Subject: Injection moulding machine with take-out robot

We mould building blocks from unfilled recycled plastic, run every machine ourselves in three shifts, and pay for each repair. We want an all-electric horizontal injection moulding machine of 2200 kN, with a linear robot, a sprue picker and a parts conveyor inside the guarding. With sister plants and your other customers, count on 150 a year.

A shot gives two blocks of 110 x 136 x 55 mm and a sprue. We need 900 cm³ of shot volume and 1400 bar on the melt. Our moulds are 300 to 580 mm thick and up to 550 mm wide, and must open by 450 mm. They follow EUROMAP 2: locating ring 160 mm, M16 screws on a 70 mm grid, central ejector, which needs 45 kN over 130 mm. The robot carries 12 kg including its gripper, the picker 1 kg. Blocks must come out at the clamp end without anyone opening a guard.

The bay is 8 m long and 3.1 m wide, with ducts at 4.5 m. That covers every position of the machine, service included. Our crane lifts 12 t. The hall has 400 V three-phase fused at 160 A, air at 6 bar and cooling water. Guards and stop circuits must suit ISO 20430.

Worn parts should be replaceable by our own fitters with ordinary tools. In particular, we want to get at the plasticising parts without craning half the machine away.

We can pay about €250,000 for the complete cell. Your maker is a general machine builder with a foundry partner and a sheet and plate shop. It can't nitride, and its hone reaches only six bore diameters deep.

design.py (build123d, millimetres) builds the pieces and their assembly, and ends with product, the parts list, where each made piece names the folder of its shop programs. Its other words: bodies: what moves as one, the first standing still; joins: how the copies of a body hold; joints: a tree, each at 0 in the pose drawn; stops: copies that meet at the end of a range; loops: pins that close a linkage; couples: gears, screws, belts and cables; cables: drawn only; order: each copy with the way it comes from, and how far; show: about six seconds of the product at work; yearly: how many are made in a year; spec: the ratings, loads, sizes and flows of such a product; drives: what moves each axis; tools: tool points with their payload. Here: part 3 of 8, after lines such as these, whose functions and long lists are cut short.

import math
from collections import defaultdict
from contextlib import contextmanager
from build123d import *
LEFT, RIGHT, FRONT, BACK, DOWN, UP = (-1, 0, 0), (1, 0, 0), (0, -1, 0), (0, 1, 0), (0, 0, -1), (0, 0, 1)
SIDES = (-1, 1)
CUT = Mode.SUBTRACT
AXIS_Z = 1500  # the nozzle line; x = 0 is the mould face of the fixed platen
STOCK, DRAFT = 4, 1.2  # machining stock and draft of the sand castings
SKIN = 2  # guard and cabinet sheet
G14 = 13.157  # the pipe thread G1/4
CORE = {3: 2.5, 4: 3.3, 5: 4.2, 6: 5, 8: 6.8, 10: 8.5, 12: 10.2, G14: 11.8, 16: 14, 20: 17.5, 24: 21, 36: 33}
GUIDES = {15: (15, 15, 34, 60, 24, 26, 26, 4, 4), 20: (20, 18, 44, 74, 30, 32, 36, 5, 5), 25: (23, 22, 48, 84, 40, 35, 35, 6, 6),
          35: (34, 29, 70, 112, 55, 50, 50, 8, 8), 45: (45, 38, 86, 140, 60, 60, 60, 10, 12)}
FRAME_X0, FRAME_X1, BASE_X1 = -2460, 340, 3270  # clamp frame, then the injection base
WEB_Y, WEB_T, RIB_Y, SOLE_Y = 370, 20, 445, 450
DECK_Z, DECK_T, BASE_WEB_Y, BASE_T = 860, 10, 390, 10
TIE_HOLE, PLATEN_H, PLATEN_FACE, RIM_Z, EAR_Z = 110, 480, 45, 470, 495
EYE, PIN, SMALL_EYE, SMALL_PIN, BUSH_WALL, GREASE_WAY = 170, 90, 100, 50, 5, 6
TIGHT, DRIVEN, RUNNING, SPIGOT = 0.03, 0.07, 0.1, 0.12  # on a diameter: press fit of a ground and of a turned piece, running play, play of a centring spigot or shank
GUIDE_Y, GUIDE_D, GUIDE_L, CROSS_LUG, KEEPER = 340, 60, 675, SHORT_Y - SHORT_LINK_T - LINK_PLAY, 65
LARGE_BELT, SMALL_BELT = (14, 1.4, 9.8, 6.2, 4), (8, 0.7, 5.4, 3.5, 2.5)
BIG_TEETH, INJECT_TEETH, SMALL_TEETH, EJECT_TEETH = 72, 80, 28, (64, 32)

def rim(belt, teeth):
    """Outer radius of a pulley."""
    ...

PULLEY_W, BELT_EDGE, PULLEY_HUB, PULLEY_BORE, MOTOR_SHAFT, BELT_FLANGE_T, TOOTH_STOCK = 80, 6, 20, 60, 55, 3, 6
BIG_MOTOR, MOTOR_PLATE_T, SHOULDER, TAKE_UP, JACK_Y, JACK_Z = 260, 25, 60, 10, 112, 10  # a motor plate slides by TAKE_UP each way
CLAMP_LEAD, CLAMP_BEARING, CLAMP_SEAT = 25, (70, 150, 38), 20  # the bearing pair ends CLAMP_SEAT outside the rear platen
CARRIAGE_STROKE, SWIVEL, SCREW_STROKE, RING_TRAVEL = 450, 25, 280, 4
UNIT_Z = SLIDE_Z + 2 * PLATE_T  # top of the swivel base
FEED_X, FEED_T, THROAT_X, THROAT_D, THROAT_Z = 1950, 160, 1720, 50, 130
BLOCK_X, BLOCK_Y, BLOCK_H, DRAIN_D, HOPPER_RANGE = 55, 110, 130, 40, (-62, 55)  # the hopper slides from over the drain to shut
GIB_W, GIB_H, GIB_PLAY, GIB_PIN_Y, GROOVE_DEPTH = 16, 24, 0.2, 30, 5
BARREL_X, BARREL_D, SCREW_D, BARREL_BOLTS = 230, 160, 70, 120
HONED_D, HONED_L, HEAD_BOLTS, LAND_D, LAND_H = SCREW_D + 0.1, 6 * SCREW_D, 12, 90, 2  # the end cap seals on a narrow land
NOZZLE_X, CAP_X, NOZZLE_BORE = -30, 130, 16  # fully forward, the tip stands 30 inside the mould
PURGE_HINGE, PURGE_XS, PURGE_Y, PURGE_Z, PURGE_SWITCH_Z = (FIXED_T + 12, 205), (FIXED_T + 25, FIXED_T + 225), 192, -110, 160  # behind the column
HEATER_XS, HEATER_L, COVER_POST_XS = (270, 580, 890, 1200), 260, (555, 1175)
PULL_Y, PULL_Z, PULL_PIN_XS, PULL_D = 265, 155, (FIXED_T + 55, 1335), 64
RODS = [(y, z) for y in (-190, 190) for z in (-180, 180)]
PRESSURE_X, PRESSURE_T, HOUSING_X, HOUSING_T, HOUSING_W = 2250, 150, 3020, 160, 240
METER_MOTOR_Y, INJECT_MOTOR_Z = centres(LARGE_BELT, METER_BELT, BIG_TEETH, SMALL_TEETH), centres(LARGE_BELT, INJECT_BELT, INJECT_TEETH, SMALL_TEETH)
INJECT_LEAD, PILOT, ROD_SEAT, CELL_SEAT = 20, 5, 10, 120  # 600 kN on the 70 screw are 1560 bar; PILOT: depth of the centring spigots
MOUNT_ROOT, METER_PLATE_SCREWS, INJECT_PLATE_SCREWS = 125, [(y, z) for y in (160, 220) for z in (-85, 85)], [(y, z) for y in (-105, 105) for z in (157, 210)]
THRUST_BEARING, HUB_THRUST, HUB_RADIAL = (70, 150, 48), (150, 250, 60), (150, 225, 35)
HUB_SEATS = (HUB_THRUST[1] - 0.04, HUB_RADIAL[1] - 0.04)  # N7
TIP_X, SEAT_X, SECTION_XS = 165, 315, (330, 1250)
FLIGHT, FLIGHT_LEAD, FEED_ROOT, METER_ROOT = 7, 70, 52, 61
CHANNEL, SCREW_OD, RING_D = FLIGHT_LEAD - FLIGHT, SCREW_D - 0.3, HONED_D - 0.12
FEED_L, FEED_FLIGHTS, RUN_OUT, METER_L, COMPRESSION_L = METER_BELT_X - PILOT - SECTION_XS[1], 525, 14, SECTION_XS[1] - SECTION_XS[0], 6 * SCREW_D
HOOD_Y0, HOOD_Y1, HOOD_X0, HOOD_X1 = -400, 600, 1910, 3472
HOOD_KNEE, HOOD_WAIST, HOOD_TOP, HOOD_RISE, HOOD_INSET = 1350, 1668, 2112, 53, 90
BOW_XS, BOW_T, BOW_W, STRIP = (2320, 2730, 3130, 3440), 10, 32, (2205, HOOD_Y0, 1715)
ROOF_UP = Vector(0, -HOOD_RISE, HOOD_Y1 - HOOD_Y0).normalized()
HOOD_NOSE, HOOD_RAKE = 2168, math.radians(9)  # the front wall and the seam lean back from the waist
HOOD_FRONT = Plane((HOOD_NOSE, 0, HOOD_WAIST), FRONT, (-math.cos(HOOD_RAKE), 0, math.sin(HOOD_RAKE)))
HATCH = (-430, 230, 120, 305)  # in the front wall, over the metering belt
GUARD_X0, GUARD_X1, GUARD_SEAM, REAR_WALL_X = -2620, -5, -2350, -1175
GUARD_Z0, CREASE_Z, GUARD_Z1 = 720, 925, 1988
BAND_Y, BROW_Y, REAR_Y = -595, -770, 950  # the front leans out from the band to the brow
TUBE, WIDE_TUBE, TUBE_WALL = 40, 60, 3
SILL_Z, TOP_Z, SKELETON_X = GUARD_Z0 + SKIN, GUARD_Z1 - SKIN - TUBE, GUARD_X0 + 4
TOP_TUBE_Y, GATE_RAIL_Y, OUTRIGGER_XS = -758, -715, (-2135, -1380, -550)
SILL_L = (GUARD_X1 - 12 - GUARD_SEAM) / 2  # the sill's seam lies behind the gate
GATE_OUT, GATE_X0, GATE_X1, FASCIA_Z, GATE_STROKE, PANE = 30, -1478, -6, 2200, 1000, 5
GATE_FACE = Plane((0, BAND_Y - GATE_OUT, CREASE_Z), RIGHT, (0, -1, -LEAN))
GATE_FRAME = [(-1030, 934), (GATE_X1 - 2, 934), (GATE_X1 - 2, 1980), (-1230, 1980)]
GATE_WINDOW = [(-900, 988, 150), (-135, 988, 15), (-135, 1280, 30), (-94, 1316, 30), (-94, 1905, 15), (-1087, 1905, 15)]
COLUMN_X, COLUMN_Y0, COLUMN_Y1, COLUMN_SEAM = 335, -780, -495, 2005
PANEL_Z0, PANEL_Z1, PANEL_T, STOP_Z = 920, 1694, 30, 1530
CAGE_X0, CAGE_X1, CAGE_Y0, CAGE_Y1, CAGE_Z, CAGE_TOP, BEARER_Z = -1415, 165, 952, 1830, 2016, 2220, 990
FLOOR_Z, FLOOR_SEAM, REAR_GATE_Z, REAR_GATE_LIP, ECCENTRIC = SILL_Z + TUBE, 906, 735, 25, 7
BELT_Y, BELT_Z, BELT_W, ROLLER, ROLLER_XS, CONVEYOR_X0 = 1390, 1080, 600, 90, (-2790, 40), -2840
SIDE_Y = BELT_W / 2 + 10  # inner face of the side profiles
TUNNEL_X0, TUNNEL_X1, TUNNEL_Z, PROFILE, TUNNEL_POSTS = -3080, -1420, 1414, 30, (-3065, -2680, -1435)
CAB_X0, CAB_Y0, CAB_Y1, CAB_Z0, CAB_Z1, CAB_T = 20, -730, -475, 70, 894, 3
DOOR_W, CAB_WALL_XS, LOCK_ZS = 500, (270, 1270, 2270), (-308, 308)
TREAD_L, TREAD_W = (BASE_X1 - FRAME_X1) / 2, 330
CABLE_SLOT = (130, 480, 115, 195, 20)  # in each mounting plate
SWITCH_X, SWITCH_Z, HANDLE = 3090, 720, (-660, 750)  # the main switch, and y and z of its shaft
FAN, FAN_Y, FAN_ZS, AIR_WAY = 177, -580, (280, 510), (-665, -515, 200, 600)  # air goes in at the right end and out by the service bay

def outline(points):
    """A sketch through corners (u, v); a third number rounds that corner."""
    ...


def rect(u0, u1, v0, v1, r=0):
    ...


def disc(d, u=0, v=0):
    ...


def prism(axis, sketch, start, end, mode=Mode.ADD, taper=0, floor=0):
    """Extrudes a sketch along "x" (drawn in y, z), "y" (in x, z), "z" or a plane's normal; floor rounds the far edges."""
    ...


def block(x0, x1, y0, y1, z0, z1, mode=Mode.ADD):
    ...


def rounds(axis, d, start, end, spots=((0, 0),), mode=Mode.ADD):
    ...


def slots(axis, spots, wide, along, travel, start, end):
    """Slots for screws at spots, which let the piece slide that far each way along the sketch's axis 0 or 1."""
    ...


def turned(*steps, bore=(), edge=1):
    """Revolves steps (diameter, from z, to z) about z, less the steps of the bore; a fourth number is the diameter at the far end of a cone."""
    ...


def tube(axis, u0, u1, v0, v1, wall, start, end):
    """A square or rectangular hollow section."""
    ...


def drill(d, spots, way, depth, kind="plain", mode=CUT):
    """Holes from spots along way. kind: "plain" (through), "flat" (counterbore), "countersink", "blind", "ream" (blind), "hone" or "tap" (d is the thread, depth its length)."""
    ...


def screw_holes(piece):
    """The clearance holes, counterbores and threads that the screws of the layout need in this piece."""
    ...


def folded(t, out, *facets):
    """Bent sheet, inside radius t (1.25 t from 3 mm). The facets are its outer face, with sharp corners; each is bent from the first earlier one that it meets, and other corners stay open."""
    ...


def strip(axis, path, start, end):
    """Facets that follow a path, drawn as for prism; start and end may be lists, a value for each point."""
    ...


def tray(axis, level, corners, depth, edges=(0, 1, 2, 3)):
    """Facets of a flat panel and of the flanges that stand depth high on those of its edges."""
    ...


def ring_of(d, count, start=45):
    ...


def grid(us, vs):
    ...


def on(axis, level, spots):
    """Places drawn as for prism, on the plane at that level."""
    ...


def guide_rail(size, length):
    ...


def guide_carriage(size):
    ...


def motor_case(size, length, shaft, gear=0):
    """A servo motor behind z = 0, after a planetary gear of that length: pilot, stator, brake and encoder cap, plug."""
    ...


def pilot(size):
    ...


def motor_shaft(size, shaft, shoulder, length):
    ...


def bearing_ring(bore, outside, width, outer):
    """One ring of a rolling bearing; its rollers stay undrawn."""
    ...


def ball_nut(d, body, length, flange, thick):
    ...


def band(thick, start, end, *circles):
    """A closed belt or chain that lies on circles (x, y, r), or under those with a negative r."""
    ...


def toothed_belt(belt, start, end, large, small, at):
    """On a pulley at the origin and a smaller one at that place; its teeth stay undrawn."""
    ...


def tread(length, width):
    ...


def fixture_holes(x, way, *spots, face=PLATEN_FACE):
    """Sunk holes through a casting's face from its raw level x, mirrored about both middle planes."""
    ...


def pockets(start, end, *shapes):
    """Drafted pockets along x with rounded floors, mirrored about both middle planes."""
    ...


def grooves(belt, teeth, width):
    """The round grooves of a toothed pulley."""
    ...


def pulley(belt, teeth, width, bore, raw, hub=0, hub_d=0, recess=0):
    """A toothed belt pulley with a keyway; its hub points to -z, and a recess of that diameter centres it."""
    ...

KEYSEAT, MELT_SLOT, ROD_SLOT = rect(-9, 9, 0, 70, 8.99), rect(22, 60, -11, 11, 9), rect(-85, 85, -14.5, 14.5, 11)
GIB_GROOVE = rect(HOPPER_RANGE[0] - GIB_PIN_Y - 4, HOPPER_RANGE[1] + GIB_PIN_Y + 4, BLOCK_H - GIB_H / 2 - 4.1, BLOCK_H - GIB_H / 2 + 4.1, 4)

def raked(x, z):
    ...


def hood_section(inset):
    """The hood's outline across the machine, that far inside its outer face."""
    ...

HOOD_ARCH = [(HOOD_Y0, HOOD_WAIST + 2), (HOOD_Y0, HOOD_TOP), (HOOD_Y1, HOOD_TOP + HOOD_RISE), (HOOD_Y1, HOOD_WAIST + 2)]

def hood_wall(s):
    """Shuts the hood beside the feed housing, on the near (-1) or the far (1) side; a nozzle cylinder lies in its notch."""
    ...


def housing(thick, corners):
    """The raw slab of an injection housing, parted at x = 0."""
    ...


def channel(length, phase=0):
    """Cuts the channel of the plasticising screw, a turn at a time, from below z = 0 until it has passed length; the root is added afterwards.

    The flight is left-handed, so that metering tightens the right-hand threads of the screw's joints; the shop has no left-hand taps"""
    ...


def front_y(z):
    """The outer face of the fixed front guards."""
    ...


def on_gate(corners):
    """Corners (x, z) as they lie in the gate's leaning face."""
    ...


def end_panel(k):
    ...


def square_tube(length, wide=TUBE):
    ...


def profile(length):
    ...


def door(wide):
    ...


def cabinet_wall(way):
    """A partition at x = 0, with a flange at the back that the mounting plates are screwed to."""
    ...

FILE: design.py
def make_pressure_plate(raw=False):
    """Carries the spindle and the metering motor along the guide rods."""
    with BuildPart() as part:
        housing(PRESSURE_T, rect(-HOUSING_W - 10, HOUSING_W + 10, -240, 240, 55))
        pockets(PRESSURE_T + STOCK, PLATEN_FACE, [(103, 43, 20), (83, 63, 14), (145, 125, 14), (225, 125, 14), (225, -125, 14), (145, -125, 14), (83, -63, 14), (103, -43, 20)],
                [(-43, 103, 20), (-63, 83, 14), (-135, 155, 14), (-135, 215, 14), (135, 215, 14), (135, 155, 14), (63, 83, 14), (43, 103, 20)])
        if not raw:
            block(-STOCK, 0, -400, 400, -400, 400, CUT)
            block(PRESSURE_T, PRESSURE_T + STOCK, -400, 400, -400, 400, CUT)
            rounds("x", THRUST_BEARING[1], 0, CLAMP_BEARING[2] + THRUST_BEARING[2], mode=CUT)
            rounds("x", 115, 0, PRESSURE_T, mode=CUT)
            rounds("x", CELL_SEAT, PRESSURE_T - PILOT - 1, PRESSURE_T, mode=CUT)
            fixture_holes(-STOCK, RIGHT, (80, 185), (190, 30))
            drill(GUIDE_D + 2 * BUSH_WALL, on("x", 0, RODS), RIGHT, PRESSURE_T + 2, "hone")
            drill(CORE[8], [(100, -107, 0)], BACK, 54)  # grease way
            screw_holes("Pressure plate")
    return part.part


def make_rear_housing(raw=False):
    """Takes the injection force from the turning ball nut."""
    with BuildPart() as part:
        low = UNIT_Z - AXIS_Z
        right = [(165, low - 6, 12), (HOUSING_W - 12, -205, 12), (HOUSING_W - 12, 232, 25)]
        prism("x", right + [(-u, v, r) for u, v, r in right[::-1]], HOUSING_T + STOCK, -STOCK, taper=DRAFT)
        pockets(-STOCK, HOUSING_T - PLATEN_FACE, [(150, 62, 30), (116, 96, 14), (165, 145, 14), (300, 145, 14), (300, -145, 14), (165, -145, 14), (116, -96, 14), (150, -62, 30)],
                [(-62, 150, 30), (-96, 116, 14), (-156, 176, 14), (-156, 212, 14), (156, 212, 14), (156, 176, 14), (96, 116, 14), (62, 150, 30)])
        if not raw:
            block(-STOCK, 0, -400, 400, -400, 400, CUT)
            block(HOUSING_T, HOUSING_T + STOCK, -400, 400, -400, 400, CUT)
            block(0, HOUSING_T, -400, 400, low, -400, CUT)
            rounds("x", HUB_SEATS[0], 0, HUB_THRUST[2], mode=CUT)
            rounds("x", HUB_SEATS[1], HOUSING_T - HUB_RADIAL[2], HOUSING_T, mode=CUT)
            rounds("x", 206, 0, HOUSING_T, mode=CUT)
            rounds("x", GUIDE_D + TIGHT, 0, ROD_SEAT, RODS, CUT)
            drill(CORE[8], [(92, -155, 0)], BACK, 55)  # grease way
            fixture_holes(HOUSING_T + STOCK, LEFT, (50, 185), (195, 70))
            screw_holes("Rear housing")
    return part.part


def make_injection_guide():
    with BuildPart() as part:
        rounds("z", GUIDE_D, -ROD_SEAT, HOUSING_X - FEED_X + ROD_SEAT)
        screw_holes("Injection guide")
    return part.part


def make_spindle():
    with BuildPart() as part:
        turned((150 - SPIGOT, -SHOULDER - PILOT, -26), (95, -26, 0), (THRUST_BEARING[0], 0, CLAMP_BEARING[2] + THRUST_BEARING[2] - 2))
        screw_holes("Spindle")
    return part.part


def make_spindle_cap():
    with BuildPart() as part:
        rounds("z", 205, 0, 12)
        rounds("z", 126, 0, 12, mode=CUT)
        screw_holes("Spindle cap")
    return part.part


def make_spindle_thrust_race():
    with BuildPart() as part:
        bearing_ring(*THRUST_BEARING, False)
    return part.part


def make_spindle_thrust_seat():
    with BuildPart() as part:
        bearing_ring(*THRUST_BEARING, True)
    return part.part


def make_metering_pulley(raw=False):
    """Centred on the spindle's flange and bolted to it; the screw's shank is keyed in its bore."""
    with BuildPart() as part:
        pulley(LARGE_BELT, BIG_TEETH, PULLEY_W, PULLEY_BORE + SPIGOT, raw, PULLEY_HUB, 98, 150)
        if not raw:
            screw_holes("Metering pulley")
    return part.part


def make_half_ring():
    """Two of them lie in the shank's groove and pull the screw back."""
    with BuildPart() as part:
        rounds("z", 98, 0, 10)
        rounds("z", 50.5, 0, 10, mode=CUT)
        block(-60, 60, -60, 0.5, 0, 10, CUT)
        screw_holes("Half ring")
    return part.part


def make_metering_motor_plate():
    with BuildPart() as part:
        prism("x", rect(MOUNT_ROOT, METER_MOTOR_Y + 135, -135, 135, 15), -MOTOR_PLATE_T, 0)
        slots("x", METER_PLATE_SCREWS, 18, 0, TAKE_UP, -MOTOR_PLATE_T, 0)
        rounds("x", pilot(BIG_MOTOR) + 0.5, -MOTOR_PLATE_T, 0, [(METER_MOTOR_Y, 0)], CUT)
        screw_holes("Metering motor plate")
    return part.part


def make_metering_motor_case():
    with BuildPart() as part:
        motor_case(BIG_MOTOR, 700, MOTOR_SHAFT, 190)
        screw_holes("Metering motor case")
    return part.part


def make_metering_motor_shaft():
    with BuildPart() as part:
        motor_shaft(BIG_MOTOR, MOTOR_SHAFT, SHOULDER - BELT_FLANGE_T, 2 * BELT_FLANGE_T + PULLEY_W - 1)
        screw_holes("Metering motor shaft")
    return part.part


def make_metering_belt():
    with BuildPart() as part:
        toothed_belt(LARGE_BELT, BELT_EDGE, PULLEY_W - BELT_EDGE, BIG_TEETH, SMALL_TEETH, (METER_MOTOR_Y, 0))
    return part.part


def make_load_cell():
    with BuildPart() as part:
        turned((CELL_SEAT - SPIGOT, -PILOT, 0), (190, 0, 15), (180, 15, 35), (190, 35, 50), bore=[(60, -PILOT, 50)])
        screw_holes("Load cell")
    return part.part


def make_injection_ball_screw():
    with BuildPart() as part:
        turned((59.98, -PILOT, 0), (190, 0, 30), (125, 30, 60), (100, 60, 550))  # the collar stops the nut; the screw is drilled for its grease
        screw_holes("Injection ball screw")
    return part.part


def make_injection_ball_nut():
    with BuildPart() as part:
        ball_nut(100, 150, 200, 210, 30)
        turned((119.98, -30 - PILOT, -29), bore=[(100.2, -30 - PILOT, -29)])
        screw_holes("Injection ball nut")
    return part.part


def make_nut_hub():
    """Centres the ball nut at one end and the pulley at the other."""
    with BuildPart() as part:
        turned((210, -30, -4), (184, -4, 0), (HUB_THRUST[0], 0, HOUSING_T + PILOT), bore=[(120, -30, PILOT - 29), (104, PILOT - 29, HOUSING_T + PILOT)])
        screw_holes("Nut hub")
    return part.part


def make_hub_spacer():
    """Stands between the two inner rings, so that the pulley's screws don't pull through the bearings."""
    with BuildPart() as part:
        turned((172, HUB_THRUST[2], HOUSING_T - HUB_RADIAL[2]), bore=[(HUB_THRUST[0] + 0.2, HUB_THRUST[2], HOUSING_T - HUB_RADIAL[2])])
    return part.part


def make_grease_nipple():
    with BuildPart() as part:
        turned((8, -7, 0), (4.5, 0, 8), (6.5, 8, 12), edge=0.5)
        prism("z", ring_of(9 / math.cos(math.pi / 6), 6, 0), 0, 4)
    return part.part


def make_hose_nipple():
    with BuildPart() as part:
        prism("z", ring_of(17 / math.cos(math.pi / 6), 6, 0), 0, 8)
        turned((G14, -9, 0), (13, 0, 24), edge=0.5)
        rounds("z", 8, -9, 24, mode=CUT)
    return part.part


def make_hub_thrust_race():
    with BuildPart() as part:
        bearing_ring(*HUB_THRUST, False)
    return part.part


def make_hub_thrust_seat():
    with BuildPart() as part:
        bearing_ring(*HUB_THRUST, True)
    return part.part


def make_hub_bearing_inner():
    with BuildPart() as part:
        bearing_ring(*HUB_RADIAL, False)
    return part.part


def make_hub_bearing_outer():
    with BuildPart() as part:
        bearing_ring(*HUB_RADIAL, True)
    return part.part


def make_injection_pulley(raw=False):
    with BuildPart() as part:
        bore = [(HUB_THRUST[0] + SPIGOT, -SHOULDER, PILOT - SHOULDER), (104, PILOT - SHOULDER, 10), (280, 10, PULLEY_W)]
        turned((172, -SHOULDER, 0), (2 * (rim(LARGE_BELT, INJECT_TEETH) + TOOTH_STOCK * raw), 0, PULLEY_W), bore=bore, edge=0.3)
        if not raw:
            grooves(LARGE_BELT, INJECT_TEETH, PULLEY_W)
            screw_holes("Injection pulley")
    return part.part


def make_injection_motor_plate():
    with BuildPart() as part:
        prism("x", rect(-140, 140, MOUNT_ROOT, INJECT_MOTOR_Z + 135, 20), 0, MOTOR_PLATE_T)
        slots("x", INJECT_PLATE_SCREWS, 18, 1, TAKE_UP, 0, MOTOR_PLATE_T)
        rounds("x", pilot(BIG_MOTOR) + 0.5, 0, MOTOR_PLATE_T, [(0, INJECT_MOTOR_Z)], CUT)
        screw_holes("Injection motor plate")
    return part.part


def make_injection_motor_stator():
    with BuildPart() as part:
        motor_case(BIG_MOTOR, 780, MOTOR_SHAFT)
        screw_holes("Injection motor stator")
    return part.part


def make_injection_motor_rotor():
    with BuildPart() as part:
        motor_shaft(BIG_MOTOR, MOTOR_SHAFT, SHOULDER - BELT_FLANGE_T, 2 * BELT_FLANGE_T + PULLEY_W - 1)
        screw_holes("Injection motor rotor")
    return part.part


def make_injection_belt():
    with BuildPart() as part:
        toothed_belt(LARGE_BELT, BELT_EDGE, PULLEY_W - BELT_EDGE, INJECT_TEETH, SMALL_TEETH, (0, INJECT_MOTOR_Z))
    return part.part


def make_barrel():
    """Hollow bar, bought honed. The shop can't nitride, and hones six diameters deep: so far, where the check ring runs, it is induction hardened and honed again"""
    with BuildPart() as part:
        rounds("z", BARREL_D, 0, FEED_X - BARREL_X)
        rounds("z", SCREW_D, 0, FEED_X - BARREL_X, mode=CUT)
        rounds("z", HONED_D, 0, HONED_L, mode=CUT)
        drill(THROAT_D, [(0, BARREL_D / 2, THROAT_X - BARREL_X)], FRONT, BARREL_D / 2 - 20)
        screw_holes("Barrel")
    return part.part


def make_barrel_flange():
    with BuildPart() as part:
        turned((250, 0, 35), (90, 35, 70), bore=[(SCREW_D + 0.4, 0, 70)])
        screw_holes("Barrel flange")
    return part.part


def make_end_cap():
    with BuildPart() as part:
        long = BARREL_X - CAP_X
        turned((BARREL_D, 0, long - LAND_H), (LAND_D, long - LAND_H, long), bore=[(20, 0, 42), (20, 42, 85, SCREW_D), (SCREW_D, 85, long)], edge=0.5)
        drill(36, [(0, 0, 0)], UP, 30, "tap")
        screw_holes("End cap")
    return part.part


def make_nozzle():
    with BuildPart() as part:
        long = CAP_X - NOZZLE_X
        turned((10, 0, 2, 18), (18, 2, 7, 26), (26, 7, 30, 45), (45, 30, long - 20), (58, long - 20, long), (31.5, long, long + 6), (36, long + 6, long + 27), bore=[(5, 0, 28), (NOZZLE_BORE, 28, long + 27)], edge=0)
    return part.part


def make_heater_band():
    with BuildPart() as part:
        turned((BARREL_D + 36, 0, HEATER_L), bore=[(BARREL_D, 0, HEATER_L)], edge=0)
        block(-30, 30, -120, -90, 60, HEATER_L - 60)
        block(90, 120, -14, 14, 30, HEATER_L - 30)  # clamping lugs
        block(0, 120, -2, 2, 0, HEATER_L, CUT)
        screw_holes("Heater band")
    return part.part


def small_heater(d, length):
    turned((d + 9, 0, length), bore=[(d, 0, length)], edge=0)
    block(d / 2 + 2.5, d / 2 + 16.5, -8, 8, 10, length - 10)  # clamping lugs
    block(0, d / 2 + 16.5, -1, 1, 0, length, CUT)


def make_nozzle_heater():
    with BuildPart() as part:
        small_heater(45, 100)
        screw_holes("Nozzle heater")
    return part.part


def make_cap_heater():
    with BuildPart() as part:
        small_heater(BARREL_D, 80)
        screw_holes("Cap heater")
    return part.part


def make_purge_guard():
    """Covers the nozzle wherever the carriage stands; it swings up for service."""
    with BuildPart() as part:
        top = PURGE_HINGE[1] + 8 + SKIN
        facets = strip("x", [(-PURGE_Y, PURGE_Z), (-PURGE_Y, top), (PURGE_Y, top), (PURGE_Y, PURGE_Z)], *PURGE_XS)
        folded(SKIN, UP, facets[1], facets[0], facets[2])
        screw_holes("Purge guard")
    return part.part


def make_purge_hinge_base():
    with BuildPart() as part:
        block(-12, -8.5, -25, 25, -55, 0)
        for s in SIDES:
            block(-12, 0, s * 13, s * 25, -8, 0)
            rounds("y", 16, s * 13, s * 25)
        rounds("y", 8, -13, 13)
        screw_holes("Purge hinge base")
    return part.part


def make_purge_hinge_leaf():
    with BuildPart() as part:
        rounds("y", 16, -12.9, 12.9)
        block(0, 60, -12.9, 12.9, 3, 8)
        rounds("y", 8.1, -13, 13, mode=CUT)
        screw_holes("Purge hinge leaf")
    return part.part


def make_feed_section(raw=False):
    """The rear half of the plasticising screw, with its shank. In two halves for the lathe"""
    with BuildPart() as part:
        groove = FEED_L + PILOT - PULLEY_W - PULLEY_HUB - 10.2
        shank = [(PULLEY_BORE, groove - 10, groove), (50, groove, groove + 10.2), (PULLEY_BORE, groove + 10.2, FEED_L)]
        turned((36, -45, -6), (31.5, -6, 0), (SCREW_OD, 0, groove - 10), *shank, edge=0.5)
        if not raw:
            channel(FEED_FLIGHTS, METER_L)
            rounds("z", SCREW_D + 2, FEED_FLIGHTS - RUN_OUT, groove - 10, mode=CUT)
            turned((FEED_ROOT, 0, FEED_FLIGHTS), (SCREW_OD, FEED_FLIGHTS, groove - 10), edge=0)
            prism("x", [(u, v + FEED_L - 75, r) for u, v, r in KEYSEAT], PULLEY_BORE / 2 - 7, PULLEY_BORE, CUT)
    return part.part


def make_metering_section(raw=False):
    """The front half: the root rises under an unbroken flight from the feed depth to the metering depth."""
    with BuildPart() as part:
        turned((SCREW_OD, 0, METER_L), edge=0)
        if not raw:
            channel(METER_L)
            turned((METER_ROOT, 0, METER_L - COMPRESSION_L), (METER_ROOT, METER_L - COMPRESSION_L, METER_L, FEED_ROOT), edge=0)
            for z, way in ((0, UP), (METER_L, DOWN)):
                drill(36, [(0, 0, z)], way, 46, "tap")
    return part.part


def make_screw_key():
    with BuildPart() as part:
        prism("x", KEYSEAT, PULLEY_BORE / 2 - 7, PULLEY_BORE / 2 + 4)
    return part.part


def make_screw_tip(raw=False):
    """Melt passes between its four vanes."""
    with BuildPart() as part:
        seat, end = SEAT_X - TIP_X, SECTION_XS[0] - TIP_X
        turned((4, 0, 58, 64), (64, 58, 86), (42, 86, seat), (38, seat, end), (31.5, end, end + 6), (36, end + 6, end + 40), edge=0)
        if not raw:
            prism("z", Sketch([Rot(0, 0, angle) * outline(MELT_SLOT) for angle in range(0, 360, 90)]), 0, 90, CUT)
    return part.part


def make_check_ring():
    with BuildPart() as part:
        turned((RING_D, 0, 64 - RING_TRAVEL), bore=[(54, 0, 64 - RING_TRAVEL)], edge=0.5)
    return part.part


def make_ring_seat():
    with BuildPart() as part:
        turned((METER_ROOT, 0, SECTION_XS[0] - SEAT_X), bore=[(38.1, 0, SECTION_XS[0] - SEAT_X)], edge=0.5)
    return part.part


def make_throat_block():
    """Beside the throat, a slanted hole leads to the drain spout; the hopper's slide runs in the two grooves."""
    with BuildPart() as part:
        block(-BLOCK_X, BLOCK_X, -BLOCK_Y, BLOCK_Y, 0, BLOCK_H)
        for s in SIDES:
            prism("x", GIB_GROOVE, s * BLOCK_X, s * (BLOCK_X - GROOVE_DEPTH), CUT)
        drill(THROAT_D, [(0, 0, BLOCK_H)], DOWN, BLOCK_H)
        drill(DRAIN_D, [(0, HOPPER_RANGE[0] + 15, BLOCK_H + 15)], (0, -1, -1), 112)
        screw_holes("Throat block")
    return part.part


def make_drain_spout():
    with BuildPart() as part:
        prism("z", disc(60.3).cut(disc(54.3)).face(), -40, 190)
        prism("y", [(-50, -50), (50, -50), (50, 50)], -40, 40, CUT)
    return part.part


def make_slide_gate():
    with BuildPart() as part:
        prism("z", rect(-72, 72, -110, 90, 12), 0, 20)
        rounds("z", THROAT_D, 0, 20, mode=CUT)
        screw_holes("Slide gate")
    return part.part


def make_slide_gib():
    with BuildPart() as part:
        block(0, GIB_W, -70, 70, -GIB_H, 0)
        screw_holes("Slide gib")
    return part.part


def make_clamp_knob():
    with BuildPart() as part:
        turned((8, -GIB_W - GIB_PLAY - GROOVE_DEPTH, 6), (14, 6, 14), (25, 14, 26))
    return part.part


def make_hopper_adapter():
    with BuildPart() as part:
        turned((110, 0, 15), (76, 15, 45), (76, 45, 85, 130), (160, 85, 125), bore=[(THROAT_D, 0, 45), (THROAT_D, 45, 125, 120)])
        screw_holes("Hopper adapter")
    return part.part


def make_cover_post():
    with BuildPart() as part:
        rounds("z", 25, 0, 75)
        screw_holes("Cover post")
    return part.part


def make_feed_cover():
    """Shuts the open ribs of the feed housing on the operator's side."""
    with BuildPart() as part:
        side, (low, knee), face = -338.5, (AXIS_Z - PULL_Z, AXIS_Z + 86), FEED_X - FEED_T - STOCK - SKIN
        folded(SKIN, FRONT, *strip("x", [(side, low), (side, knee), (side + 112, knee + 137)], face, FEED_X + 2), *strip("z", [(face, side), (face, side + 34)], low + 57, knee - 8))
        screw_holes("Feed cover")
    return part.part


def make_barrel_cover():
    with BuildPart() as part:
        folded(SKIN, FRONT, *strip("x", [(-170, -85), (-170, 157), (170, 157), (170, -85)], 340, 1513))
        prism("z", Sketch([outline(rect(x, x + 4, -120, 120, 1.9)) for x in range(620, 1500, 105) if abs(x - COVER_POST_XS[1]) > 30]), 150, 160, CUT)  # vents
        screw_holes("Barrel cover")
    return part.part


def make_barrel_collar():
    with BuildPart() as part:
        folded(SKIN, UP, *tray("z", 185, rect(1516, 1632, -176, 176), -295, (0, 2)))
        screw_holes("Barrel collar")
    return part.part


def make_collar_post():
    with BuildPart() as part:
        rounds("z", 25, 0, 103)
        screw_holes("Collar post")
    return part.part


def make_rod_bracket():
    with BuildPart() as part:
        block(0, 80, -65, 65, -40, 40)
        prism("x", ROD_SLOT, 22, 80, CUT)
        screw_holes("Rod bracket")
    return part.part


def make_pull_rod():
    with BuildPart() as part:
        rounds("z", PULL_D, 0, PULL_PIN_XS[1] - PULL_PIN_XS[0] - 90)
        drill(24, [(0, 0, 0)], UP, 46, "tap")
        drill(24, [(0, 0, PULL_PIN_XS[1] - PULL_PIN_XS[0] - 90)], DOWN, 46, "tap")
    return part.part


def make_rod_eye():
    with BuildPart() as part:
        rounds("y", 46, -14, 14)
        rounds("z", 24, 15, 85)
        rounds("y", 20.2, -14, 14, mode=CUT)
    return part.part


def make_nozzle_cylinder():
    with BuildPart() as part:
        face = FEED_X - FEED_T - STOCK
        turned((60, 1390, 1410, 80), (80, 1410, face - 110), (80, face - 110, face - 50, 100), (100, face - 50, face - 20), (136, face - 20, face), (74, face, 2090), bore=[(36.2, 1390, 1950)])
        screw_holes("Nozzle cylinder")
    return part.part


def make_cylinder_rod():
    with BuildPart() as part:
        block(-22, 22, -38, 38, -24, 52)
        block(-22, 22, -14.5, 14.5, -24, 38, CUT)
        rounds("z", 36, 52, 1940 - PULL_PIN_XS[1])
        screw_holes("Cylinder rod")
    return part.part


def make_hood_bow():
    with BuildPart() as part:
        outer, inner = hood_section(SKIN), hood_section(SKIN + BOW_W)
        prism("x", [(-250, UNIT_Z), (-292, UNIT_Z), (-292, UNIT_Z + SKIN), *outer, (292, UNIT_Z + SKIN), (292, UNIT_Z), (250, UNIT_Z), (250, inner[0][1]), *inner[::-1], (-250, inner[0][1])], -BOW_T / 2, BOW_T / 2)
        screw_holes("Hood bow")
    return part.part


def make_hood_front_side():
    with BuildPart() as part:
        folded(SKIN, FRONT, *strip("x", [(HOOD_Y0, HOOD_WAIST), (HOOD_Y0, HOOD_KNEE), (HOOD_Y0 + HOOD_INSET, UNIT_Z)], HOOD_X0, [HOOD_X1, HOOD_X1, HOOD_X1 - 30]),
               *strip("z", [(HOOD_X0, HOOD_Y0), (HOOD_X0, HOOD_Y0 + 45)], HOOD_KNEE + 12, HOOD_WAIST))
        screw_holes("Hood front side")
    return part.part


def make_hood_rear_side():
    with BuildPart() as part:
        folded(SKIN, BACK, *strip("x", [(HOOD_Y1, HOOD_WAIST), (HOOD_Y1, HOOD_KNEE), (HOOD_Y1 - HOOD_INSET, UNIT_Z), (295, UNIT_Z)], FEED_X + 5, HOOD_X1))
        screw_holes("Hood rear side")
    return part.part


def make_hood_near_wall():
    with BuildPart() as part:
        hood_wall(-1)
    return part.part


def make_hood_far_wall():
    with BuildPart() as part:
        hood_wall(1)
        rounds("x", 70, FEED_X, FEED_X + 10, [(400, 1320)], CUT)  # cables
    return part.part


def make_hood_top():
    with BuildPart() as part:
        front = [(raked(HOOD_NOSE, z), y, z) for y, z in [(HOOD_Y0, 1722), *HOOD_ARCH[1:3], (HOOD_Y1, 1722 + HOOD_RISE)]]
        sides = strip("x", HOOD_ARCH, *([raked(x, z) for _, z in HOOD_ARCH] for x in (HOOD_NOSE, 3099)))
        folded(SKIN, UP, sides[1], sides[0], sides[2], front)
        prism(HOOD_FRONT, rect(HATCH[0] + 30, HATCH[1] - 30, HATCH[2] + 30, HATCH[3] - 30, 10), 0, -SKIN, CUT)
        rounds("y", 8, HOOD_Y0, HOOD_Y0 + SKIN, [(STRIP[0] + 25, STRIP[2])], CUT)
        screw_holes("Hood top")
    return part.part


def make_hood_hatch():
    with BuildPart() as part:
        prism("z", rect(*HATCH, 6), 0, SKIN)
        screw_holes("Hood hatch")
    return part.part


def make_hood_tail():
    with BuildPart() as part:
        sides = strip("x", HOOD_ARCH, [raked(3102, z) for _, z in HOOD_ARCH], HOOD_X1)
        folded(SKIN, UP, sides[1], sides[0], sides[2])
        screw_holes("Hood tail")
    return part.part


def make_hood_deck():
    with BuildPart() as part:
        arch = [(HOOD_Y0, HOOD_WAIST + 2), (HOOD_Y0, 1728), (HOOD_Y1, 1728 + HOOD_RISE), (HOOD_Y1, HOOD_WAIST + 2)]
        sides = strip("x", arch, FEED_X + 4, [raked(HOOD_NOSE, z) - 0.4 for _, z in arch])
        folded(SKIN, UP, sides[1], sides[0], sides[2], [(FEED_X + 4, y, z) for y, z in [(HOOD_Y0, 1702), *arch[1:3], (HOOD_Y1, 1702 + HOOD_RISE)]])
        deck = Plane((0, HOOD_Y0, 1728), RIGHT, ROOF_UP)
        prism(deck, Sketch([disc(20, 2003, 490), outline(rect(2063, 2074, 455, 525, 5.4))]), 0, -SKIN, CUT)
    return part.part


def make_hood_end_wall():
    with BuildPart() as part:
        prism("x", hood_section(SKIN + 0.5), 0, SKIN)
        prism("x", rect(-250, 450, 1380, 1850, 30), 0, SKIN, CUT)  # cooling air
        screw_holes("Hood end wall")
    return part.part


def make_hood_back():
    with BuildPart() as part:
        wall = strip("y", [(2, 1960), (2, 1930), (130, 1915), (130, 1400), (70, 1290), (2, 1285), (2, 1255)], -300, 500)
        folded(SKIN, RIGHT, *wall[2::-1], *wall[3:], [(x, -300, z) for x, z in ((130, 1900), (130, 1410), (4, 1410), (4, 1900))])
        prism("x", Sketch([outline(rect(-200, 400, z, z + 8, 3.9)) for z in range(1480, 1840, 40)]), 125, 135, CUT)  # vents
        screw_holes("Hood back")
    return part.part


def make_status_strip():
    with BuildPart() as part:
        block(0, 320, -5, 0, -16, 16)
    return part.part


# ======================================================================== guards


def make_front_outrigger():
    with BuildPart() as part:
        block(-TUBE / 2, TUBE / 2, -TUBE / 2, TUBE / 2, 0, -BAND_Y - SKIN - WIDE_TUBE - WEB_Y - WEB_T)
        screw_holes("Front outrigger")
    return part.part


def make_rear_outrigger():
    with BuildPart() as part:
        block(-TUBE / 2, TUBE / 2, -TUBE / 2, TUBE / 2, 0, REAR_Y - SKIN - WIDE_TUBE - WEB_Y - WEB_T)
        screw_holes("Rear outrigger")
    return part.part


def make_front_sill_tube():
    with BuildPart() as part:
        square_tube(GUARD_X1 - SKELETON_X, WIDE_TUBE)
        screw_holes("Front sill tube")
    return part.part


def make_rear_sill_tube():
    with BuildPart() as part:
        square_tube(GUARD_X1 - SKELETON_X, WIDE_TUBE)
        screw_holes("Rear sill tube")
    return part.part


def make_gate_track():
    with BuildPart() as part:
        square_tube(GUARD_X1 - SKELETON_X, WIDE_TUBE)
        screw_holes("Gate track")
    return part.part


def make_rear_top_tube():
    with BuildPart() as part:
        square_tube(REAR_WALL_X - SKELETON_X, WIDE_TUBE)
        screw_holes("Rear top tube")
    return part.part


def make_lower_end_tube():
    with BuildPart() as part:
        square_tube(REAR_Y - BAND_Y - 2 * (SKIN + WIDE_TUBE))
    return part.part

def make_upper_end_tube():
    with BuildPart() as part:
        square_tube(REAR_Y - SKIN - TOP_TUBE_Y - 2 * WIDE_TUBE)
    return part.part


def make_guard_post():
    with BuildPart() as part:
        square_tube(TOP_Z - SILL_Z - TUBE)
        screw_holes("Guard post")
    return part.part


def make_guard_rib():
    with BuildPart() as part:
        edge = [(front_y(z) + 4, z) for z in (SILL_Z + TUBE, CREASE_Z, TOP_Z)]
        prism("x", edge + [(y + 50, z) for y, z in edge[::-1]], 0, 10)
        screw_holes("Guard rib")
    return part.part


def make_corner_panel():
    with BuildPart() as part:
        path = [(BROW_Y + 36, GUARD_Z1), (BROW_Y, GUARD_Z1), (BAND_Y, CREASE_Z), (BAND_Y, GUARD_Z0), (BAND_Y + 45, GUARD_Z0)]
        facets = strip("x", path, GUARD_X0, GUARD_SEAM - 1.5)
        folded(SKIN, FRONT, facets[1], facets[0], *facets[2:])
        screw_holes("Corner panel")
    return part.part


def make_front_panel():
    with BuildPart() as part:
        facets = strip("x", [(BROW_Y + 36, GUARD_Z1), (BROW_Y, GUARD_Z1), (BAND_Y, CREASE_Z), (BAND_Y + 28, CREASE_Z)], GUARD_SEAM + 1.5, -1300)
        folded(SKIN, FRONT, facets[1], facets[0], facets[2])
        screw_holes("Front panel")
    return part.part


def make_sill_panel():
    with BuildPart() as part:
        facets = strip("x", [(BAND_Y + 28, CREASE_Z), (BAND_Y, CREASE_Z), (BAND_Y, GUARD_Z0), (BAND_Y + 45, GUARD_Z0)], 1.5, SILL_L - 1.5)
        folded(SKIN, FRONT, facets[1], facets[0], facets[2])
        screw_holes("Sill panel")
    return part.part


def make_rear_panel():
    with BuildPart() as part:
        facets = strip("x", [(REAR_Y - 50, GUARD_Z1), (REAR_Y, GUARD_Z1), (REAR_Y, GUARD_Z0), (REAR_Y - 50, GUARD_Z0)], GUARD_X0, REAR_WALL_X)
        folded(SKIN, BACK, facets[1], facets[0], facets[2])
        screw_holes("Rear panel")
    return part.part


def make_rear_trim():
    with BuildPart() as part:
        block(GUARD_X0 + 40, REAR_WALL_X + 20, REAR_Y - 55, REAR_Y - 5, GUARD_Z1, GUARD_Z1 + 12)
        screw_holes("Rear trim")
    return part.part


def make_cable_duct():
    with BuildPart() as part:
        tube("x", -80, 0, 0, 80, 1.5, 0, 600)
        screw_holes("Cable duct")
    return part.part


def make_lower_end_panel():
    with BuildPart() as part:
        end_panel(0)
        screw_holes("Lower end panel")
    return part.part


def make_middle_end_panel():
    with BuildPart() as part:
        end_panel(1)
        screw_holes("Middle end panel")
    return part.part


def make_upper_end_panel():
    with BuildPart() as part:
        end_panel(2)
        screw_holes("Upper end panel")
    return part.part


def make_glide_bar():
    with BuildPart() as part:
        block(GUARD_SEAM + 5, GUARD_X1 - 20, BAND_Y - 15, BAND_Y, 900, 918)
        screw_holes("Glide bar")
    return part.part


def make_gate_rail():
    with BuildPart() as part:
        guide_rail(20, 2440)
        screw_holes("Gate rail")
    return part.part


def make_gate_carriage():
    with BuildPart() as part:
        guide_carriage(20)
        screw_holes("Gate carriage")
    return part.part


def make_gate_skin():
    with BuildPart() as part:
        brow, band_y = BROW_Y - GATE_OUT, BAND_Y - GATE_OUT
        path = [(brow + 28, FASCIA_Z), (brow, FASCIA_Z), (brow, GUARD_Z1), (band_y, CREASE_Z), (band_y, 707), (band_y + 20, 707)]
        facets = strip("x", path, [GATE_X0, GATE_X0, GATE_X0, -1344, -1323, -1323], GATE_X1)
        folded(SKIN, FRONT, facets[2], facets[1], facets[0], *facets[3:])
        prism(GATE_FACE, Face(outline(on_gate(GATE_WINDOW)).outer_wire().offset_2d(6)), -SKIN, 0, CUT)
        screw_holes("Gate skin")
    return part.part


def make_window_frame():
    with BuildPart() as part:
        prism(GATE_FACE, on_gate(GATE_FRAME), 0, SKIN)
        prism(GATE_FACE, on_gate(GATE_WINDOW), 0, SKIN, CUT)
        screw_holes("Window frame")
    return part.part


def make_gate_pane():
    with BuildPart() as part:
        prism("z", on_gate([(-950, 960, 20), (-70, 960, 20), (-70, 1930, 20), (-1125, 1930, 20)]), -SKIN - PANE, -SKIN)
    return part.part


def make_gate_hanger():
    with BuildPart() as part:
        block(GATE_X0 + 10, GATE_X1 - 10, BROW_Y - GATE_OUT + SKIN, GATE_RAIL_Y + 45, 0, 8)
        screw_holes("Gate hanger")
    return part.part


def make_gate_glide():
    with BuildPart() as part:
        block(-40, 40, 0, 12, -12, 12)
        screw_holes("Gate glide")
    return part.part


def make_gate_handle():
    with BuildPart() as part:
        prism("x", [(-145, 0), (-115, 0), (-115, 32, 10), (115, 32, 10), (115, 0), (145, 0), (145, 55, 25), (-145, 55, 25)], -12, 12)
        screw_holes("Gate handle")
    return part.part


def make_buffer():
    with BuildPart() as part:
        turned((6, -8, 0), (20, 0, 15), edge=0.5)
    return part.part


def make_gate_stop():
    with BuildPart() as part:
        block(0, 20, -19, 19, 0, 28)
        screw_holes("Gate stop")
    return part.part


def make_gate_switch():
    with BuildPart() as part:
        block(-36, 36, -12, 12, 0, 18)
        screw_holes("Gate switch")
    return part.part


def make_switch_actuator():
    """The coded counterpart that a switch reads when its guard is shut, across up to 10 mm."""
    with BuildPart() as part:
        block(-36, 36, -9, 9, 0, 34)
        screw_holes("Switch actuator")
    return part.part


def make_guard_floor():
    """Shuts the clamp from below, between the frame and the rear sill"""
    with BuildPart() as part:
        prism("z", rect(SKELETON_X, CAGE_X1 - 2, RIB_Y + 2, FLOOR_SEAM - 1, 3), FLOOR_Z, FLOOR_Z + SKIN)
        prism("z", rect(-1345, -1245, 515, 605, 20), FLOOR_Z, FLOOR_Z + SKIN, CUT)  # cables
        screw_holes("Guard floor")
    return part.part


def make_cage_floor():
    """Shuts the robot's cage from below"""
    with BuildPart() as part:
        x0, x1 = CAGE_X0 + TUBE + 2, CAGE_X1 - TUBE - 2
        prism("z", [(REAR_WALL_X + 5, FLOOR_SEAM + 1), (x1, FLOOR_SEAM + 1), (x1, CAGE_Y1 - 2), (x0, CAGE_Y1 - 2), (x0, CAGE_Y0), (REAR_WALL_X + 5, CAGE_Y0)], FLOOR_Z, FLOOR_Z + SKIN)
        rounds("z", 24, FLOOR_Z, FLOOR_Z + SKIN, [(100, 1010)], CUT)  # cables
        screw_holes("Cage floor")
    return part.part


def make_cage_lower_wall():
    with BuildPart() as part:
        block(CAGE_X0 - SKIN, CAGE_X0, CAGE_Y0, CAGE_Y1, GUARD_Z0, BEARER_Z + TUBE - 2)
        screw_holes("Cage lower wall")
    return part.part


def make_gate_shoe():
    """The rear gate's lower edge runs in it"""
    with BuildPart() as part:
        y0, y1, z = GUIDES[20][4] - 1, GUIDES[20][4] + REAR_GATE_LIP + 1, REAR_GATE_Z - 2
        prism("x", [(0, z - 18), (y1 + 14, z - 18, 5), (y1 + 14, z + 27, 5), (y1, z + 27), (y1, z), (y0, z), (y0, z + 27), (0, z + 27)], -10, 10)
        screw_holes("Gate shoe")
    return part.part


def make_column():
    with BuildPart() as part:
        foot = CAB_Z1 + CAB_T
        facets = strip("z", [(0, COLUMN_Y1), (0, COLUMN_Y0), (COLUMN_X, COLUMN_Y0), (COLUMN_X, COLUMN_Y1)], foot, COLUMN_SEAM)
        lips = [strip("y", [(x, z), (x + way * 45, z)], CAB_Y0 + 10, COLUMN_Y1 - 45)[0] for x, way in ((0, 1), (COLUMN_X, -1)) for z in (foot, COLUMN_SEAM)]
        folded(SKIN, FRONT, facets[1], facets[0], facets[2], *lips)
        rounds("y", 40, COLUMN_Y0, COLUMN_Y0 + SKIN, grid([COLUMN_X / 2], (1250, STOP_Z)), CUT)  # cables
        rounds("x", 12, 0, SKIN, [(TOP_TUBE_Y + WIDE_TUBE + 9, TOP_MID)], CUT)
        screw_holes("Column")
    return part.part


def make_column_head():
    with BuildPart() as part:
        facets = strip("z", [(0, COLUMN_Y1), (0, COLUMN_Y0), (COLUMN_X, COLUMN_Y0), (COLUMN_X, COLUMN_Y1)], COLUMN_SEAM, FASCIA_Z)
        lips = [strip("y", [(x, COLUMN_SEAM), (x + way * 45, COLUMN_SEAM)], CAB_Y0 + 10, COLUMN_Y1 - 45)[0] for x, way in ((0, 1), (COLUMN_X, -1))]
        folded(SKIN, FRONT, facets[1], facets[0], facets[2], *lips)
        screw_holes("Column head")
    return part.part


def make_lamp_shelf():
    with BuildPart() as part:
        block(SKIN, COLUMN_X - SKIN, COLUMN_Y0 + 6, COLUMN_Y1, 0, CAB_T)
        rounds("z", 16, 0, CAB_T, [(240, -560)], CUT)
        screw_holes("Lamp shelf")
    return part.part


def make_lamp_base():
    with BuildPart() as part:
        turned((70, 0, 32))
        screw_holes("Lamp base")
    return part.part


def make_lamp_lens():
    with BuildPart() as part:
        turned((76, 32, 96), edge=2)
    return part.part


def make_lamp_top():
    with BuildPart() as part:
        turned((76, 96, 108), edge=3)
    return part.part


def make_operator_panel():
    with BuildPart() as part:
        prism("y", rect(4, COLUMN_X - 2, PANEL_Z0, PANEL_Z1, 8), -PANEL_T, 0)
        block(36, 298, -PANEL_T, 2 - PANEL_T, 1036, 1486, CUT)
        block(4, COLUMN_X, -PANEL_T, 1 - PANEL_T, 1571, 1574, CUT)
        add([Solid.make_cylinder(7, 2, Plane((x, 1 - PANEL_T, z), z_dir=FRONT)) for x, z in grid((75, 100), (955, 985)) + grid((275, 300), (1520, 1548))])  # keys
        rounds("y", 12, -PANEL_T, 14 - PANEL_T, [(262, 975)], CUT)
        rounds("y", 22, -PANEL_T, 0, [(COLUMN_X / 2, STOP_Z)], CUT)
        screw_holes("Operator panel")
    return part.part


def make_touch_screen():
    with BuildPart() as part:
        block(36, 298, -PANEL_T, 2 - PANEL_T, 1036, 1486)
    return part.part


def make_panel_knob():
    with BuildPart() as part:
        turned((12, -12, 0), (76, 0, 6), (62, 6, 22), edge=2)
    return part.part


def make_stop_collar():
    with BuildPart() as part:
        prism("z", rect(-26, 26, -26, 26, 5), 0, 10)
        screw_holes("Stop collar")
    return part.part


def make_stop_button():
    with BuildPart() as part:
        turned((24, 10, 20), (40, 20, 34), edge=3)
    return part.part


def make_cage_post():
    with BuildPart() as part:
        square_tube(CAGE_Z - 10)
        screw_holes("Cage post")
    return part.part


def make_cage_foot():
    with BuildPart() as part:
        prism("z", rect(-50, 50, -20, 60, 8), 0, 10)
    return part.part


def make_cage_side_tube():
    with BuildPart() as part:
        square_tube(CAGE_Y1 - CAGE_Y0 - 2 * TUBE)
        screw_holes("Cage side tube")
    return part.part


def make_cage_long_tube():
    with BuildPart() as part:
        square_tube(CAGE_X1 - CAGE_X0 - 2 * TUBE)
        screw_holes("Cage long tube")
    return part.part


def make_cage_rear_band():
    with BuildPart() as part:
        facets = strip("x", [(CAGE_Y1 - 25, CAGE_TOP), (CAGE_Y1, CAGE_TOP), (CAGE_Y1, CAGE_Z), (CAGE_Y1 - 38, CAGE_Z)], CAGE_X0 + 40, CAGE_X1 - 45)
        folded(SKIN, BACK, facets[1], facets[0], facets[2])
        screw_holes("Cage rear band")
    return part.part


def make_cage_side_band():
    with BuildPart() as part:
        facets = strip("y", [(CAGE_X0 + 25, CAGE_TOP), (CAGE_X0, CAGE_TOP), (CAGE_X0, CAGE_Z), (CAGE_X0 + 38, CAGE_Z)], CAGE_Y0 + 50, CAGE_Y1)
        folded(SKIN, LEFT, facets[1], facets[0], facets[2])
        screw_holes("Cage side band")
    return part.part


def make_cage_left_wall():
    with BuildPart() as part:
        block(CAGE_X0 - SKIN, CAGE_X0, CAGE_Y0, CAGE_Y1, TUNNEL_Z + 45, CAGE_Z)
        screw_holes("Cage left wall")
    return part.part


def make_cage_right_wall():
    with BuildPart() as part:
        prism("x", [(480, GUARD_Z0), (CAGE_Y1, GUARD_Z0), (CAGE_Y1, CAGE_TOP), (1370, CAGE_TOP), (1370, 2140), (480, 2140)], CAGE_X1, CAGE_X1 + SKIN)
        rounds("x", 22, CAGE_X1, CAGE_X1 + SKIN, [(1720, STOP_Z)], CUT)  # the rear stop button
        screw_holes("Cage right wall")
    return part.part


def make_rear_gate_rail():
    with BuildPart() as part:
        guide_rail(20, 1490)
        screw_holes("Rear gate rail")
    return part.part


def make_rear_gate_carriage():
    with BuildPart() as part:
        guide_carriage(20)
        screw_holes("Rear gate carriage")
    return part.part


def make_rear_gate():
    with BuildPart() as part:
        y = CAGE_Y1 + GUIDES[20][4]
        folded(SKIN, FRONT, *tray("y", y, rect(CAGE_X0 + 20, CAGE_X1 - 10, REAR_GATE_Z, CAGE_Z + 20), REAR_GATE_LIP))
        prism("y", rect(-1020, -15, 1000, 1930, 25), y, y + SKIN, CUT)
        screw_holes("Rear gate")
    return part.part


def make_rear_gate_pane():
    with BuildPart() as part:
        prism("y", rect(-1045, 10, 975, 1955, 20), 0, PANE)
    return part.part


def make_conveyor_side():
    with BuildPart() as part:
        tube("x", -20, 20, -50, 50, 4, CONVEYOR_X0, CAGE_X1 - 10)
        screw_holes("Conveyor side")
    return part.part


def make_conveyor_bed():
    with BuildPart() as part:
        facets = strip("x", [(-SIDE_Y, -20), (-SIDE_Y, ROLLER / 2 - 1), (SIDE_Y, ROLLER / 2 - 1), (SIDE_Y, -20)], -1200, 1200)
        folded(CAB_T, UP, facets[1], facets[0], facets[2])
        screw_holes("Conveyor bed")
    return part.part


def make_drum_motor_shaft():
    with BuildPart() as part:
        turned((30, -SIDE_Y, 8 - SIDE_Y), (26, 8 - SIDE_Y, SIDE_Y - 8), (30, SIDE_Y - 8, SIDE_Y), edge=0)
        screw_holes("Drum motor shaft")
    return part.part


def make_drum_motor_shell():
    with BuildPart() as part:
        turned((ROLLER, 8.5 - SIDE_Y, SIDE_Y - 8.5), bore=[(26.2, 8.5 - SIDE_Y, SIDE_Y - 8.5)])
    return part.part


def make_idler_shaft():
    """Its threads lie off centre: it is turned about them to tighten the belt, and clamped."""
    with BuildPart() as part:
        turned((40, -SIDE_Y, 8 - SIDE_Y), (35, 8 - SIDE_Y, SIDE_Y - 8), (40, SIDE_Y - 8, SIDE_Y), edge=0)
        screw_holes("Idler shaft")
    return part.part


def make_idler_shell():
    with BuildPart() as part:
        turned((ROLLER, 8.5 - SIDE_Y, SIDE_Y - 8.5), bore=[(35.2, 8.5 - SIDE_Y, SIDE_Y - 8.5)])
    return part.part


def make_conveyor_belt():
    with BuildPart() as part:
        band(2, -BELT_W / 2, BELT_W / 2, *[(x, 0, ROLLER / 2) for x in ROLLER_XS])
    return part.part


def make_tunnel_post():
    with BuildPart() as part:
        profile(TUNNEL_Z - BELT_Z + 40)
        screw_holes("Tunnel post")
    return part.part


def make_tunnel_rail():
    with BuildPart() as part:
        profile(TUNNEL_X1 - TUNNEL_X0)
        screw_holes("Tunnel rail")
    return part.part


def make_tunnel_cross_bar():
    with BuildPart() as part:
        profile(2 * (SIDE_Y + 40))
        screw_holes("Tunnel cross bar")
    return part.part


def make_tunnel_side_pane():
    with BuildPart() as part:
        prism("y", rect(-606, 614, 1130, TUNNEL_Z + PROFILE, 5), -2, 2)
    return part.part


def make_tunnel_roof_pane():
    with BuildPart() as part:
        prism("z", rect(-610, 610, -SIDE_Y - 70, SIDE_Y + 70, 5), 0, 4)
    return part.part


def make_catch_box():
    with BuildPart() as part:
        half = SIDE_Y + 40 + PROFILE + SKIN
        facets = tray("z", 928, rect(TUNNEL_X0 - SKIN, -2665, -half, half), 243, (0, 2, 3))
        folded(SKIN, DOWN, *facets)
        screw_holes("Catch box")
    return part.part


def make_light_barrier():
    with BuildPart() as part:
        block(-45, 45, -40, 0, -28, 28)
    return part.part


def make_cabinet_floor():
    with BuildPart() as part:
        block(0, (BASE_X1 - CAB_X0) / 2, CAB_Y0, CAB_Y1 - CAB_T, CAB_Z0 - CAB_T, CAB_Z0)
        screw_holes("Cabinet floor")
    return part.part


def make_cabinet_roof():
    with BuildPart() as part:
        block(0, (BASE_X1 - CAB_X0) / 2, CAB_Y0, CAB_Y1, CAB_Z1, CAB_Z1 + CAB_T)
        prism("z", rect(90, 200, -640, -540, 15), CAB_Z1, CAB_Z1 + CAB_T, CUT)  # cables to the column
        screw_holes("Cabinet roof")
    return part.part


def make_cabinet_partition():
    with BuildPart() as part:
        cabinet_wall(1)
        prism("x", rect(-650, -510, 760, 870, 15), 0, CAB_T, CUT)  # cables
        prism("x", Sketch([outline(rect(*AIR_WAY[:2], z - 4, z + 4, 3)) for z in range(*AIR_WAY[2:], 14)]), 0, CAB_T, CUT)  # cooling air
        screw_holes("Cabinet partition")
    return part.part


def make_cabinet_left_end():
    with BuildPart() as part:
        cabinet_wall(1)
        prism("x", rect(-680, -520, 170, 600, 15), 0, CAB_T, CUT)
        rounds("x", 22, 0, CAB_T, [(-522, 800)], CUT)  # ejector cable
        screw_holes("Cabinet left end")
    return part.part


def make_cabinet_right_end():
    with BuildPart() as part:
        cabinet_wall(-1)
        rounds("x", 16, -CAB_T, 0, [HANDLE], CUT)
        for z in FAN_ZS:
            prism("x", rect(FAN_Y - FAN / 2, FAN_Y + FAN / 2, z - FAN / 2, z + FAN / 2, 3), -CAB_T, 0, CUT)
        screw_holes("Cabinet right end")
    return part.part


def make_cabinet_door():
    with BuildPart() as part:
        door(DOOR_W)
    return part.part


def make_narrow_door():
    with BuildPart() as part:
        door(CAB_WALL_XS[0] - CAB_X0)
    return part.part


def make_door_hinge():
    with BuildPart() as part:
        prism("z", [(4, 7), (16, 7), (16, 24), (9, 30), (9, 55), (3, 55), (3, 23), (4, 23)], -30, 30)
    return part.part


def make_door_lock():
    with BuildPart() as part:
        turned((20, -18, -8, 22.8), (22.8, -8, -SKIN), (21.9, -SKIN, 0), (28, 0, 3), (28, 3, 6, 22), edge=0)
        rounds("z", 13, 2, 6, mode=CUT)
    return part.part


def make_mounting_plate():
    with BuildPart() as part:
        folded(CAB_T, BACK, on("y", CAB_Y1, [(5, CAB_Z0 + 5), (995, CAB_Z0 + 5), (995, DECK_Z), (5, DECK_Z)]), on("z", DECK_Z, [(90, CAB_Y1), (910, CAB_Y1), (910, -410), (90, -410)]))
        prism("y", rect(*CABLE_SLOT), CAB_Y1 - CAB_T, CAB_Y1, CUT)
        screw_holes("Mounting plate")
    return part.part


def make_cabinet_caster():
    with BuildPart() as part:
        block(-30, 30, -25, 25, 56, CAB_Z0 - CAB_T)
        block(-12, 12, -14, 14, 25, 56)
        rounds("y", 54, -11, 11, [(0, 27)])
        screw_holes("Cabinet caster")
    return part.part


def make_top_tread():
    with BuildPart() as part:
        tread(TREAD_L, TREAD_W)
        screw_holes("Top tread")
    return part.part
